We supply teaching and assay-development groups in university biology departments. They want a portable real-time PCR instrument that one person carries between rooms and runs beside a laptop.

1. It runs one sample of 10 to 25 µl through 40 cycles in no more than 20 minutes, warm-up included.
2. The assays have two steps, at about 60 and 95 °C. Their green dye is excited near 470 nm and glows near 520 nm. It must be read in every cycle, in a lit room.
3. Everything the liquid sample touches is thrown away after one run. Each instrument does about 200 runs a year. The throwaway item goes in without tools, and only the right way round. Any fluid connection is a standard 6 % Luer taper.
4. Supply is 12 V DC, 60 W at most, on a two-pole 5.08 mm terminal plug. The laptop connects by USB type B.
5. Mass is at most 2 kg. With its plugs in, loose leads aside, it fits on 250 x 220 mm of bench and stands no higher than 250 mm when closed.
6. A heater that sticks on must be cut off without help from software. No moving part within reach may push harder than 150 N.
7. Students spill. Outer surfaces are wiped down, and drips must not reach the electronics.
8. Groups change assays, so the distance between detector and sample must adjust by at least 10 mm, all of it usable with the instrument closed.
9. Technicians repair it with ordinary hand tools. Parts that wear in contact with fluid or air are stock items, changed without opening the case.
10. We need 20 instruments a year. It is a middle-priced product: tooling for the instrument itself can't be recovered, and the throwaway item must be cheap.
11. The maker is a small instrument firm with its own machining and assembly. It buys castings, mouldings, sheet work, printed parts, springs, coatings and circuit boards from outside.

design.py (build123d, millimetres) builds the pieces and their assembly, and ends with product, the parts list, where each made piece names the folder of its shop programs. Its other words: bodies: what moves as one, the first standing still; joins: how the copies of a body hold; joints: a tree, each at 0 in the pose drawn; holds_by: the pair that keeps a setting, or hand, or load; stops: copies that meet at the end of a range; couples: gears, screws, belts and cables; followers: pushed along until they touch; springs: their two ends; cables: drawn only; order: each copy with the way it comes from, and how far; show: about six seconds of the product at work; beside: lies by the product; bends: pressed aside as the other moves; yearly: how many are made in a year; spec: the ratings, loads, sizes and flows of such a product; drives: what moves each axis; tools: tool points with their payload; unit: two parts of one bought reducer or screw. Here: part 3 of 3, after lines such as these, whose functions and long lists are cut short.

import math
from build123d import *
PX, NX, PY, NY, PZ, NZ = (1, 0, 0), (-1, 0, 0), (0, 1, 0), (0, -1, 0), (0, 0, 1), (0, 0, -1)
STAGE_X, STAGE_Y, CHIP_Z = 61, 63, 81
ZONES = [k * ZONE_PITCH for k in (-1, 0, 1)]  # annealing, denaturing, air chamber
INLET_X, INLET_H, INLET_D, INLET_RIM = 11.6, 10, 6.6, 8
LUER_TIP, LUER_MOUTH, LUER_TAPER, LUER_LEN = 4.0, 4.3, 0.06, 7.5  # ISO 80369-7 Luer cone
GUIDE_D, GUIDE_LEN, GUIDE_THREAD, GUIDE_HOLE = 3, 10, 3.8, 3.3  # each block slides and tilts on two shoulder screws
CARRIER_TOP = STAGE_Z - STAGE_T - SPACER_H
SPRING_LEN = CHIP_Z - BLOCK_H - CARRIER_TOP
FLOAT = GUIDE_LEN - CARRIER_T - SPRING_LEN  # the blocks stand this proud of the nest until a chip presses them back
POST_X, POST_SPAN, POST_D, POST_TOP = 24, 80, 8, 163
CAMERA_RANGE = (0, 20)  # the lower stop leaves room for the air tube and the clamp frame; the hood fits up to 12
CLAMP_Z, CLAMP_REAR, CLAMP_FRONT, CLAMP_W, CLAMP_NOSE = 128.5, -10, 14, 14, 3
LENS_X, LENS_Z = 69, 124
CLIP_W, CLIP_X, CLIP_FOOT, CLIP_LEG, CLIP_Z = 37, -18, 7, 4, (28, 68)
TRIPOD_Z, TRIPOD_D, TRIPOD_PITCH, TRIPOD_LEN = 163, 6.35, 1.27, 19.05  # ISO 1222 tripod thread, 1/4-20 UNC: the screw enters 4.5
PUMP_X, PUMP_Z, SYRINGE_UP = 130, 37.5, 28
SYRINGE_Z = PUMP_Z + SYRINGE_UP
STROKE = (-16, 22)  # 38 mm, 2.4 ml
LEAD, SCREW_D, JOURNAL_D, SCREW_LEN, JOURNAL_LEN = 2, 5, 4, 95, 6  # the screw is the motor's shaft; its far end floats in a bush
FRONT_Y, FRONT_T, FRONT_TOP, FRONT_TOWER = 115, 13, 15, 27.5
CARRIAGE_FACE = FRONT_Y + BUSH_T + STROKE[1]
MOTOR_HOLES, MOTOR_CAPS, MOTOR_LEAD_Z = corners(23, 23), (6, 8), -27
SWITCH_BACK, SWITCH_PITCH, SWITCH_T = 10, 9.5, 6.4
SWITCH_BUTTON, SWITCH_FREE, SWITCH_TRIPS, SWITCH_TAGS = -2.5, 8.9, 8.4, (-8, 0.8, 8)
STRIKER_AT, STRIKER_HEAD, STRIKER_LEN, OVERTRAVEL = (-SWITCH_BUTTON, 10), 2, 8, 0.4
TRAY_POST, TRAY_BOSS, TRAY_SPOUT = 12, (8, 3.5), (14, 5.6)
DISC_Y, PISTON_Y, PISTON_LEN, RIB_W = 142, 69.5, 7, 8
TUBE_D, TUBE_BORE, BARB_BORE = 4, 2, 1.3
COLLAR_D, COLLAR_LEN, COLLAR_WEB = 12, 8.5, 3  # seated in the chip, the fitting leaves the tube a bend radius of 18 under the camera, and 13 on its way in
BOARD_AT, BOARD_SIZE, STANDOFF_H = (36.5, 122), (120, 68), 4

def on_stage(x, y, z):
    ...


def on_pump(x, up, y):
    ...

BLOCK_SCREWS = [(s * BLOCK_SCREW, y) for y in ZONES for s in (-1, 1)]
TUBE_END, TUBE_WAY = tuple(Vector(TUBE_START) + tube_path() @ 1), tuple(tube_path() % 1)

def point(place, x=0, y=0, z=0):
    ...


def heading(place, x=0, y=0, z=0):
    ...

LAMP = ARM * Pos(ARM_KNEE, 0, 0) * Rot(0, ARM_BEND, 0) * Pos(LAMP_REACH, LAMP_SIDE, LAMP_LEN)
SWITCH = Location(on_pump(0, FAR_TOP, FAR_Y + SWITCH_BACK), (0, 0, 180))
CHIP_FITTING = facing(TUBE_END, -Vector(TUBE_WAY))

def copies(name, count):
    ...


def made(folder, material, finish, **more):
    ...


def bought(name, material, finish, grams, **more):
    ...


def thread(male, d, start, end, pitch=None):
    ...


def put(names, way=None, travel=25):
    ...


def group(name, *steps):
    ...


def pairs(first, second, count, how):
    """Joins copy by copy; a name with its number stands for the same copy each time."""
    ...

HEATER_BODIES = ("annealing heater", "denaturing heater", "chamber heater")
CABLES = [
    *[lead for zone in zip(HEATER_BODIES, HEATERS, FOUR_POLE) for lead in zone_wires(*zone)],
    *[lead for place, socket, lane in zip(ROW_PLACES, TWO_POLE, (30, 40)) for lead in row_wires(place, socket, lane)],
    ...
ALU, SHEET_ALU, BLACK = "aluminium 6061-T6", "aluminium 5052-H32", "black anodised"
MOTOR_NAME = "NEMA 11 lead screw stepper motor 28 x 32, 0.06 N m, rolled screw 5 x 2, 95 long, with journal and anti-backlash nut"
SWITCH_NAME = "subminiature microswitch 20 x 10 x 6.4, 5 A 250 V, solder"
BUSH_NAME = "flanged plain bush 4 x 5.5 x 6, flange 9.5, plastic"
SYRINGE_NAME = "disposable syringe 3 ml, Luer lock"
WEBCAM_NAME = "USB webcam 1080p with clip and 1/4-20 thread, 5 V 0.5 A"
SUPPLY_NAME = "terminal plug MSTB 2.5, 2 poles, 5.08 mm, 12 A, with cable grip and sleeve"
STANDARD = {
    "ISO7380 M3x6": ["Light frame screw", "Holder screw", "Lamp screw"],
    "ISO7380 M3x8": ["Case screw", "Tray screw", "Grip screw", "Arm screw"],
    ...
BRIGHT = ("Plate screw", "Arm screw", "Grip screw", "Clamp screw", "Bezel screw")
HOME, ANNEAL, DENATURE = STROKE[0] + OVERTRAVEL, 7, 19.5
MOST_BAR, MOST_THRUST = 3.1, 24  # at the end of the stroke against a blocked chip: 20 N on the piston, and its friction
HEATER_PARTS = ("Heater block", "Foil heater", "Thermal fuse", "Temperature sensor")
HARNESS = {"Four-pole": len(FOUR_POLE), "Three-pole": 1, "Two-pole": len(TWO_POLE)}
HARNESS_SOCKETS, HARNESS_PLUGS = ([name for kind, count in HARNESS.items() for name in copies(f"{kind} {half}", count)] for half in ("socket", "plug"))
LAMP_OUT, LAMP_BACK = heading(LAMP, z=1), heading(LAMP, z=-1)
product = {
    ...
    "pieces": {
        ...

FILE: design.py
        "Post clamp": made("post_clamp", ALU, BLACK),
        "Camera plate": made("camera_plate", SHEET_ALU, "aluminium"),
        "Camera cradle": made("camera_cradle", "PA12", "black plastic"),
        "Filter holder": made("filter_holder", "PA12", "black plastic"),
        "Light seal": made("light_seal", "foam", "black rubber"),
        "Lamp arm": made("lamp_arm", SHEET_ALU, BLACK),
        "Lamp head": made("lamp_head", ALU, BLACK),
        "Lamp bezel": made("lamp_bezel", "stainless steel 304", "stainless steel"),
        **{name: {"bought": size, **({"finish": "stainless steel"} if name in BRIGHT else {})} for size, names in STANDARD.items() for name in names},
        "Rear magnet": {"bought": "MAGNET 6x3", "finish": "black paint"},  # epoxy-coated
        "Front magnet": {"bought": "MAGNET 6x3"},
        "Post washer": bought("thick washer DIN 7349, 4.3 x 12 x 1.6, steel", "steel C45", "zinc steel", 1.2),
        "Dowel": bought("grooved pin ISO 8741 3 x 8, steel", "free-cutting steel 11SMnPb30", "zinc steel", 0.44),
        "Standoff": bought("hexagon standoff M3 x 4, female-female, 5.5 across flats, brass", "brass", "brass", 0.7, threads=[thread(False, 3, (0, 0, 0), (0, 0, STANDOFF_H))]),
        "Tray post": bought("hexagon standoff M3 x 12, female-female, 5.5 across flats, brass", "brass", "brass", 2, threads=[thread(False, 3, (0, 0, 0), (0, 0, TRAY_POST))]),
        "Carrier spacer": bought("aluminium round spacer M3 x 8, plain, outside 6", "aluminium", "aluminium", 0.44),
        "Block screw": bought("shoulder screw 3 x 10, M2, stainless", "stainless steel 303", "stainless steel", 0.9, threads=[thread(True, 2, (0, 0, -0.8), (0, 0, -GUIDE_THREAD))]),
        "Striker": bought("hexagon screw M3 x 8 with nylon locking patch", "stainless steel 304", "blackened steel", 0.8, threads=[thread(True, 3, (0, 0, 0), (0, 0, -STRIKER_LEN))]),
        "Tripod screw": bought("socket cap screw 1/4-20 x 3/4", "stainless steel 304", "stainless steel", 7, threads=[thread(True, TRIPOD_D, (0, 0, 0), (0, 0, -TRIPOD_LEN), TRIPOD_PITCH)]),
        "Guide rod": bought("linear shaft 4 h6 x 100, hardened and ground", "hardened shaft steel", "ground steel", 9.9),
        **{name: bought(BUSH_NAME, "filled pa6 with solid lubricant", "dark grey plastic", 0.15) for name in ("Bush", "Screw bush")},
        "Lead screw": bought(MOTOR_NAME, "stainless steel 303", "stainless steel", 15.5),
        "Lead nut": bought(MOTOR_NAME, "acetal (POM)", "black plastic", 1.2),
        "Motor caps": bought(MOTOR_NAME, "die-cast aluminium", "black paint", 19.2, threads=[thread(False, 2.5, (x, y, 0), (x, y, -2.5)) for x, y in MOTOR_HOLES]),
        "Motor stator": bought(MOTOR_NAME, "laminated steel", "black paint", 87.3),
        "Home switch": bought(SWITCH_NAME, "pbt", "black plastic", 1.3),
        "Home switch button": bought(SWITCH_NAME, "pbt", "red plastic", 0.02),
        "Home switch tags": bought(SWITCH_NAME, "brass", "silver-plated", 0.28),
        "Syringe barrel": bought(SYRINGE_NAME, "PP", "clear", 1.9),
        "Syringe plunger": bought(SYRINGE_NAME, "PP", "#d8dade plastic", 1.1),
        "Syringe piston": bought(SYRINGE_NAME, "rubber", "black rubber", 0.4),
        "Syringe fitting": bought("female Luer lock fitting with barb for 2 mm bore", "PP", "#e4e4e0 plastic", 0.4),
        "Chip fitting": bought("male Luer fitting with collar and barb for 2 mm bore", "PP", "#ece8ee plastic", 0.7),
        "Air tube": bought("polyurethane tube 4 x 2, 200 long, least bend radius 10", "TPU", "clear", 2.3, tube=TUBE_D),
        "Stage grommet": bought("split cable grommet for a 10 mm hole in 3 mm sheet, bore 2.6, silicone", "silicone", "black rubber", 0.5),
        "Lamp socket": bought("panel socket, 2 poles, 2.5 mm, snap-in, 3 A", "PA6", "black plastic", 0.4),
        "Lamp plug": bought("crimp plug for the panel socket, 2 poles, 2.5 mm, 3 A", "PA6", "black plastic", 0.2),
        "Lamp grommet": bought("flanged cable sleeve for a 4 mm hole, silicone", "silicone", "black rubber", 0.06),
        "Bay seal": bought("self-adhesive silicone sponge strip 3 x 1, 40 long", "silicone", "black rubber", 0.05),
        "Hot mark": bought("hot-surface label ISO 7010 W017, 20 mm triangle, laminated vinyl", "PVC", "#f0c010 plastic", 0.05),
        "Foil heater": bought("polyimide foil heater 10 x 14, 12 V 6 W", "polyimide", "#c87818 plastic", 0.1),
        "Thermal fuse": bought("thermal fuse 135 C, holds 110 C, 1 A, sleeved radial leads", "phenolic", "white plastic", 0.3),
        "Temperature sensor": bought("Pt1000 temperature sensor, class A, ceramic 1.5 x 10", "ceramic", "white plastic", 0.1),
        "Webcam": bought(WEBCAM_NAME, "ABS", "black plastic", 125, threads=[thread(False, TRIPOD_D, (CLIP_X, 0, TRIPOD_Z - LENS_Z), (CLIP_X + CLIP_FOOT, 0, TRIPOD_Z - LENS_Z), TRIPOD_PITCH)]),
        "Webcam lens": bought(WEBCAM_NAME, "glass", "clear glass", 1),
        "Emission filter": bought("band-pass filter 515 to 565 nm, OD 6, 20 x 2", "glass", "green glass", 1.6),  # seen from the annealing zone, at 28 degrees: 498 to 546
        "Excitation filter": bought("band-pass filter 450 to 480 nm, OD 6, 15 x 1.5", "glass", "blue glass", 0.7),
        "Lamp lens": bought("singlet lens 12 mm, plano-convex, f 15 mm, glass", "glass", "clear glass", 0.86),
        "Blue LED": bought("power LED 470 nm, 3.1 V 350 mA 1 W, on a 10 mm aluminium board", "aluminium", "white paint", 0.5),
        "Four-pole socket": bought("XH board socket, 4 poles, 2.5 mm, upright, 3 A", "PA6", "white plastic", 0.4),
        "Four-pole plug": bought("XH crimp plug, 4 poles, 2.5 mm, 3 A", "PA6", "#e8e0c8 plastic", 0.4),
        "Three-pole socket": bought("XH board socket, 3 poles, 2.5 mm, upright, 3 A", "PA6", "white plastic", 0.3),
        "Three-pole plug": bought("XH crimp plug, 3 poles, 2.5 mm, 3 A", "PA6", "#e8e0c8 plastic", 0.3),
        "Two-pole socket": bought("XH board socket, 2 poles, 2.5 mm, upright, 3 A", "PA6", "white plastic", 0.25),
        "Two-pole plug": bought("XH crimp plug, 2 poles, 2.5 mm, 3 A", "PA6", "#e8e0c8 plastic", 0.2),
        "USB socket": bought("USB type B board socket", "brass", "nickel", 3.5),
        "USB plug": bought("USB type B plug, moulded on a 4.5 mm cable", "PVC", "#a08c78 plastic", 8),
        "Camera socket": bought("XH board socket, 4 poles, 2.5 mm, side entry, 3 A", "PA6", "white plastic", 0.6),
        "Camera plug": bought("XH plug, 4 poles, 2.5 mm, with moulded boot", "PA6", "#d8b010 plastic", 1.5),
        "Supply socket": bought("terminal header, 2 poles, 5.08 mm, 12 A, side entry", "PA6", "#1f6b30 plastic", 1.2),
        "Supply plug": bought(SUPPLY_NAME, "PA6", "#1f6b30 plastic", 5),
        "Supply sleeve": bought(SUPPLY_NAME, "PVC", "#6a9c20 plastic", 0.6),
    },
    "bodies": {
        "frame": ["Housing-1"],
        "carriage": ["Carriage-1", "Lead nut-1", *copies("Nut screw", 2), *copies("Bush", 4), "Striker-1", "Syringe plunger-1", "Syringe piston-1", "Grip screw-2"],
        "spindle": ["Lead screw-1"],
        "button": ["Home switch button-1"],
        **{body: [f"{name}-{k + 1}" for name in HEATER_PARTS] + copies("Block screw", 6)[2 * k:2 * k + 2] for k, body in enumerate(HEATER_BODIES)},
        "camera": [
            *copies("Post clamp", 2), *copies("Clamp screw", 2), *copies("Stop screw", 2), "Camera plate-1", *copies("Plate screw", 8),
            "Camera cradle-1", "Webcam-1", "Webcam lens-1", "Tripod washer-1", "Tripod screw-1", "Filter holder-1", *copies("Holder insert", 2), *copies("Holder screw", 2),
            "Emission filter-1", "Light seal-1", "Lamp arm-1", *copies("Arm screw", 2), *copies("Arm nut", 2), "Lamp head-1", *copies("Lamp screw", 2), "Lamp grommet-1", "Blue LED-1",
            "Lamp lens-1", "Lens ring-1", "Excitation filter-1", "Lamp bezel-1", *copies("Bezel screw", 4),
        ],
    },
    "joins": [
        *pairs("Foot", "Base plate-1", 4, "glue"),
        ["Hot mark-1", "Housing-1", "glue"], ["Bay seal-1", "Front block-1", "glue"],
        # the inserts are knurled and melted in
        *pairs("Case insert", "Housing-1", 4, "press"), *pairs("Stage insert", "Housing-1", 4, "press"), *pairs("Holder insert", "Filter holder-1", 2, "press"),
        # the sockets' legs go through the board, and the plugs hold by their contacts and friction ramps
        *[join for kind, count in HARNESS.items() for join in pairs(f"{kind} socket", "Controller board-1", count, "solder") + pairs(f"{kind} plug", f"{kind} socket", count, "press")],
        *[join for port in ("USB", "Camera", "Supply") for join in pairs(f"{port} socket", "Controller board-1", 1, "solder") + pairs(f"{port} plug", f"{port} socket", 1, "press")],
        *[[f"Dowel-{k + 1}", f"{block} block-1", "press"] for k, block in enumerate(("Front", "Front", "Far", "Far"))],
        *pairs("Guide rod", "Front block-1", 2, "press"), *pairs("Bush", "Carriage-1", 4, "press"), ["Screw bush-1", "Far block-1", "press"],
        # the fitting is screwed into the syringe's lock collar, whose thread isn't drawn; the tube is stretched over the barbs
        ["Syringe fitting-1", "Syringe barrel-1", "press"], ["Air tube-1", "Syringe fitting-1", "press"], ["Chip fitting-1", "Air tube-1", "press"],
        *pairs("Chip pin", "Chip nest-1", 4, "press"),
        *pairs("Foil heater", "Heater block", 3, "glue"), *pairs("Thermal fuse", "Heater block", 3, "glue"), *pairs("Temperature sensor", "Heater block", 3, "glue"),
        ["Chip film-1", "Chip body-1", "weld"],  # heat bonded over its whole face
        *pairs("Rear magnet", "Clamp frame-1", 2, "glue"), *pairs("Front magnet", "Clamp frame-1", 2, "glue"),
        *[[magnet, pin, "magnet"] for magnet, pin in zip(copies("Rear magnet", 2) + copies("Front magnet", 2), copies("Chip pin", 4))],
        ["Blue LED-1", "Lamp head-1", "glue"], ["Lamp grommet-1", "Lamp head-1", "glue"], *pairs("Stage grommet", "Stage plate-1", 2, "snap"),
        ["Lamp socket-1", "Stage plate-1", "snap"], ["Lamp plug-1", "Lamp socket-1", "press"],
    ],
    "joints": [
        {"name": "plunger", "type": "slide", "on": "frame", "moves": "carriage", "at": on_pump(0, 0, CARRIAGE_FACE), "axis": NY, "range": STROKE},
        {"name": "spindle", "type": "hinge", "on": "frame", "moves": "spindle", "at": on_pump(0, 0, FRONT_Y), "axis": PY},
        {"name": "home switch", "type": "slide", "on": "frame", "moves": "button", "at": point(SWITCH, SWITCH_BUTTON, SWITCH_FREE, SWITCH_T / 2), "axis": PY, "range": [0, 1]},
        # each block rises to its screws' heads when no chip lies on it; downward it has no stop before its springs close
        *[{"name": f"{body} float", "type": "slide", "on": "frame", "moves": body, "at": on_stage(0, y, CARRIER_TOP), "axis": PZ, "range": [-1, FLOAT]} for body, y in zip(HEATER_BODIES, ZONES)],
        {"name": "camera height", "type": "slide", "on": "frame", "moves": "camera", "at": (POST_X, STAGE_Y, CLAMP_Z), "axis": PZ, "range": CAMERA_RANGE, "holds_by": ["Post clamp-1", "Post-1"]},
    ],
    "stops": [
        {"joint": "plunger", "at": STROKE[1], "between": ["Bush-1", "Front block-1"]},
        {"joint": "plunger", "at": STROKE[0], "between": ["Bush-3", "Far block-1"]},
        *[{"joint": "camera height", "at": end, "between": ["Stop screw-1", "Post-1"]} for end in CAMERA_RANGE],
    ],
    "couples": [{"follows": "spindle", "drive": "plunger", "ratio": 360 / LEAD, "between": ["Lead screw-1", "Lead nut-1"], "unit": True}],
    "followers": [
        {"joint": "home switch", "between": ["Home switch button-1", "Striker-1"], "toward": -1},
        *[{"joint": f"{body} float", "between": [block, "Chip film-1"], "toward": 1} for body, block in zip(HEATER_BODIES, copies("Heater block", 3))],
    ],
    "springs": [
        {"copy": f"Heater spring-{k + 1}", "from": ["frame", on_stage(x, y, CARRIER_TOP)], "to": [HEATER_BODIES[k // 2], on_stage(x, y, CARRIER_TOP + SPRING_LEN)]} for k, (x, y) in enumerate(BLOCK_SCREWS)
    ],
    "bends": [["Stage seal-1", block] for block in copies("Heater block", 3)],
    # thrust = 2 pi x torque x 0.45 / lead: 0.02 N m at 600 rpm, 0.06 N m holding; the motor stalls well under the 150 N allowed on a finger in the bay
    "drives": [{"joint": "plunger", "by": ["Motor stator-1", "Lead screw-1"], "rated": 28, "peak": 80, "speed": 20, "brake": False}],
    "tools": [{"on": "Syringe plunger-1", "at": (PUMP_X, PISTON_Y, SYRINGE_Z), "payload_kg": 0.01}],
    "cables": CABLES,
    "beside": ["Hood-1"],
    # Motor, block and stop screws are set with threadlocker. In a run the tube's fitting sits in the chip's inlet and the hood on its rim.
    "order": [
        put("Base plate-1"), put(copies("Foot", 4), NZ), put(copies("Standoff", 4), PZ), put(copies("Standoff screw", 4), NZ),
        group("controller", put("Controller board-1"), put([*HARNESS_SOCKETS, "USB socket-1", "Camera socket-1", "Supply socket-1"], PZ)),
        put("@controller", PZ), put(copies("Board nut", 2) + copies("Tray post", 2), PZ), put("Drip tray-1", PZ), put(copies("Tray screw", 2), PZ),
        group("slide", put("Carriage-1"), put(["Bush-1", "Bush-2"], NY), put(["Bush-3", "Bush-4", "Striker-1"], PY)),
        group("far end", put("Far block-1"), put("Screw bush-1", NY), put(["Dowel-3", "Dowel-4"], NZ),
              put(["Home switch-1", "Home switch button-1", "Home switch tags-1"], PZ), put(copies("Switch screw", 2), PZ)),
        group("pump", put("Front block-1"), put(["Dowel-1", "Dowel-2"], NZ), put(copies("Guide rod", 2), PY),
              put(["Motor caps-1", "Motor stator-1", "Lead screw-1"], NY, 110), put(copies("Motor screw", 4), PY),
              put("@slide", PY, 80), put("Lead nut-1", PY, 50), put(copies("Nut screw", 2), PY), put("@far end", PY), put("Bay seal-1", PZ)),
        put("@pump", PZ, 60), put(copies("Pump screw", 4), NZ),
        *[group(body, put(f"Heater block-{k}"), put(f"Foil heater-{k}", NZ), put(f"Thermal fuse-{k}", PX), put(f"Temperature sensor-{k}", NX)) for k, body in enumerate(HEATER_BODIES, 1)],
        group("heating", put("Heater carrier-1"), put(copies("Heater spring", 6), PZ), *[put(f"@{body}", PZ, 40) for body in HEATER_BODIES], put(copies("Block screw", 6), NZ)),
        group("lights", put("Light frame-1"), put("LED row-1", PZ), put("LED row-2", PZ), put(copies("Row nut", 4), PZ), put(["Row screw-1", "Row screw-2"], NX), put(["Row screw-3", "Row screw-4"], PX)),
        group("stage", put("Stage plate-1"), put("Lamp socket-1", NZ), put("Stage seal-1", PZ), put("Chip nest-1", PZ), put(copies("Nest screw", 4), NZ), put(copies("Chip pin", 4), PZ),
              put(copies("Carrier spacer", 4), NZ), put("@heating", NZ), put(copies("Carrier screw", 4), NZ), put("@lights", PZ), put(copies("Light frame screw", 2), PZ),
              put(copies("Stage grommet", 2), NZ), put(copies("Post foot washer", 2), PZ), put(copies("Post", 2), PZ), put(copies("Post washer", 2), NZ), put(copies("Post screw", 2), NZ)),
        group("case", put("Housing-1"), put(copies("Case insert", 4), NZ), put(copies("Stage insert", 4), NZ, 90), put("@stage", NZ, 170), put(copies("Stage screw", 4), NZ, 90)),
        put(HARNESS_PLUGS, PZ), put("@case", PZ, 80), put(copies("Case screw", 4), NZ), put("Hot mark-1", PZ),
        put(copies("Post clamp", 2), PZ, 50), put("Stop screw-1", PY, 10), put("Stop screw-2", NY, 10), put("Clamp screw-1", NY), put("Clamp screw-2", PY),
        group("lamp", put("Lamp head-1"), put("Lamp grommet-1", heading(LAMP, y=-1)), *[put(name, LAMP_OUT) for name in ("Blue LED-1", "Lamp lens-1", "Lens ring-1", "Excitation filter-1", "Lamp bezel-1", copies("Bezel screw", 4))],
              put("Lamp arm-1", LAMP_BACK), put(copies("Lamp screw", 2), LAMP_BACK)),
        group("plate", put("Camera plate-1"), put("@lamp", NX, 40), put(copies("Arm screw", 2), PX), put(copies("Arm nut", 2), NX)),
        {"put": ["@plate"], "path": [[1, 0, 0], [0, 0, 90]]}, put(copies("Plate screw", 8), PX), put("Camera cradle-1", PX), put(["Webcam-1", "Webcam lens-1"], PX, 60), put("Tripod washer-1", NX), put("Tripod screw-1", NX, 30),
        group("filter", put("Filter holder-1"), put(copies("Holder insert", 2), NX), put("Emission filter-1", PZ), put("Light seal-1", PZ)),
        {"put": ["@filter"], "path": [[0, 0, -3], [4, 0, 0], [0, 90, 0]]}, put(copies("Holder screw", 2), NX), {"put": ["Lamp plug-1"], "path": [[0, 0, 15], [0, -40, 0]]},
        # as at every chip change: in under the camera from the front, then straight down
        group("chip", put("Chip body-1"), put("Chip film-1", NZ)), {"put": ["@chip"], "path": [[0, 0, INLET_H], [90, 0, 0]]},
        group("clamp", put("Clamp frame-1"), put(copies("Rear magnet", 2) + copies("Front magnet", 2), PZ)), {"put": ["@clamp"], "path": [[0, 0, INLET_H + 1], [90, 0, 0]]},
        put(["Syringe barrel-1", "Syringe plunger-1", "Syringe piston-1"], PZ, 40), put(copies("Grip screw", 2), PX),
        put("Syringe fitting-1", NY), put("Air tube-1", NY), put("Chip fitting-1", TUBE_WAY),
        put(["USB plug-1", "Camera plug-1"], PX), put(["Supply plug-1", "Supply sleeve-1"], PX), put("Hood-1", PZ, 140),
    ],
    "show": [
        {"move": {"camera height": 10}, "seconds": 0.6}, {"move": {"camera height": 0}, "seconds": 0.6}, {"light": True, "seconds": 0.2},
        {"move": {"plunger": HOME}, "seconds": 1}, {"move": {"plunger": DENATURE}, "seconds": 1.8},
        {"move": {"plunger": ANNEAL}, "seconds": 0.8}, {"move": {"plunger": DENATURE}, "seconds": 0.8}, {"move": {"plunger": 0}, "seconds": 1},
    ],
    "spec": {
        "grams": 1600,
        "volts": 12, "watts": 30,
        "hot": {f"{name}-{k + 1}": zone + over for name, over in (("Heater block", 0), ("Foil heater", 5)) for k, zone in enumerate((66, 98, 98))},
        "flows": [{"of": "air", "bar": MOST_BAR, "in": (PUMP_X, PISTON_Y - 2, SYRINGE_Z), "out": point(CHIP_FITTING, z=1 - COLLAR_WEB - LUER_LEN), "bore": 1.2}],
        "work": [{"drive": "plunger", "by": "motor", "out": "plunger", "travel": STROKE[1] - STROKE[0], "newtons": MOST_THRUST, "rated": 28}],
        "loads": [{"joint": "plunger", "newtons": MOST_THRUST}, {"in": "Syringe barrel-1", "bar": MOST_BAR}],
    },
}
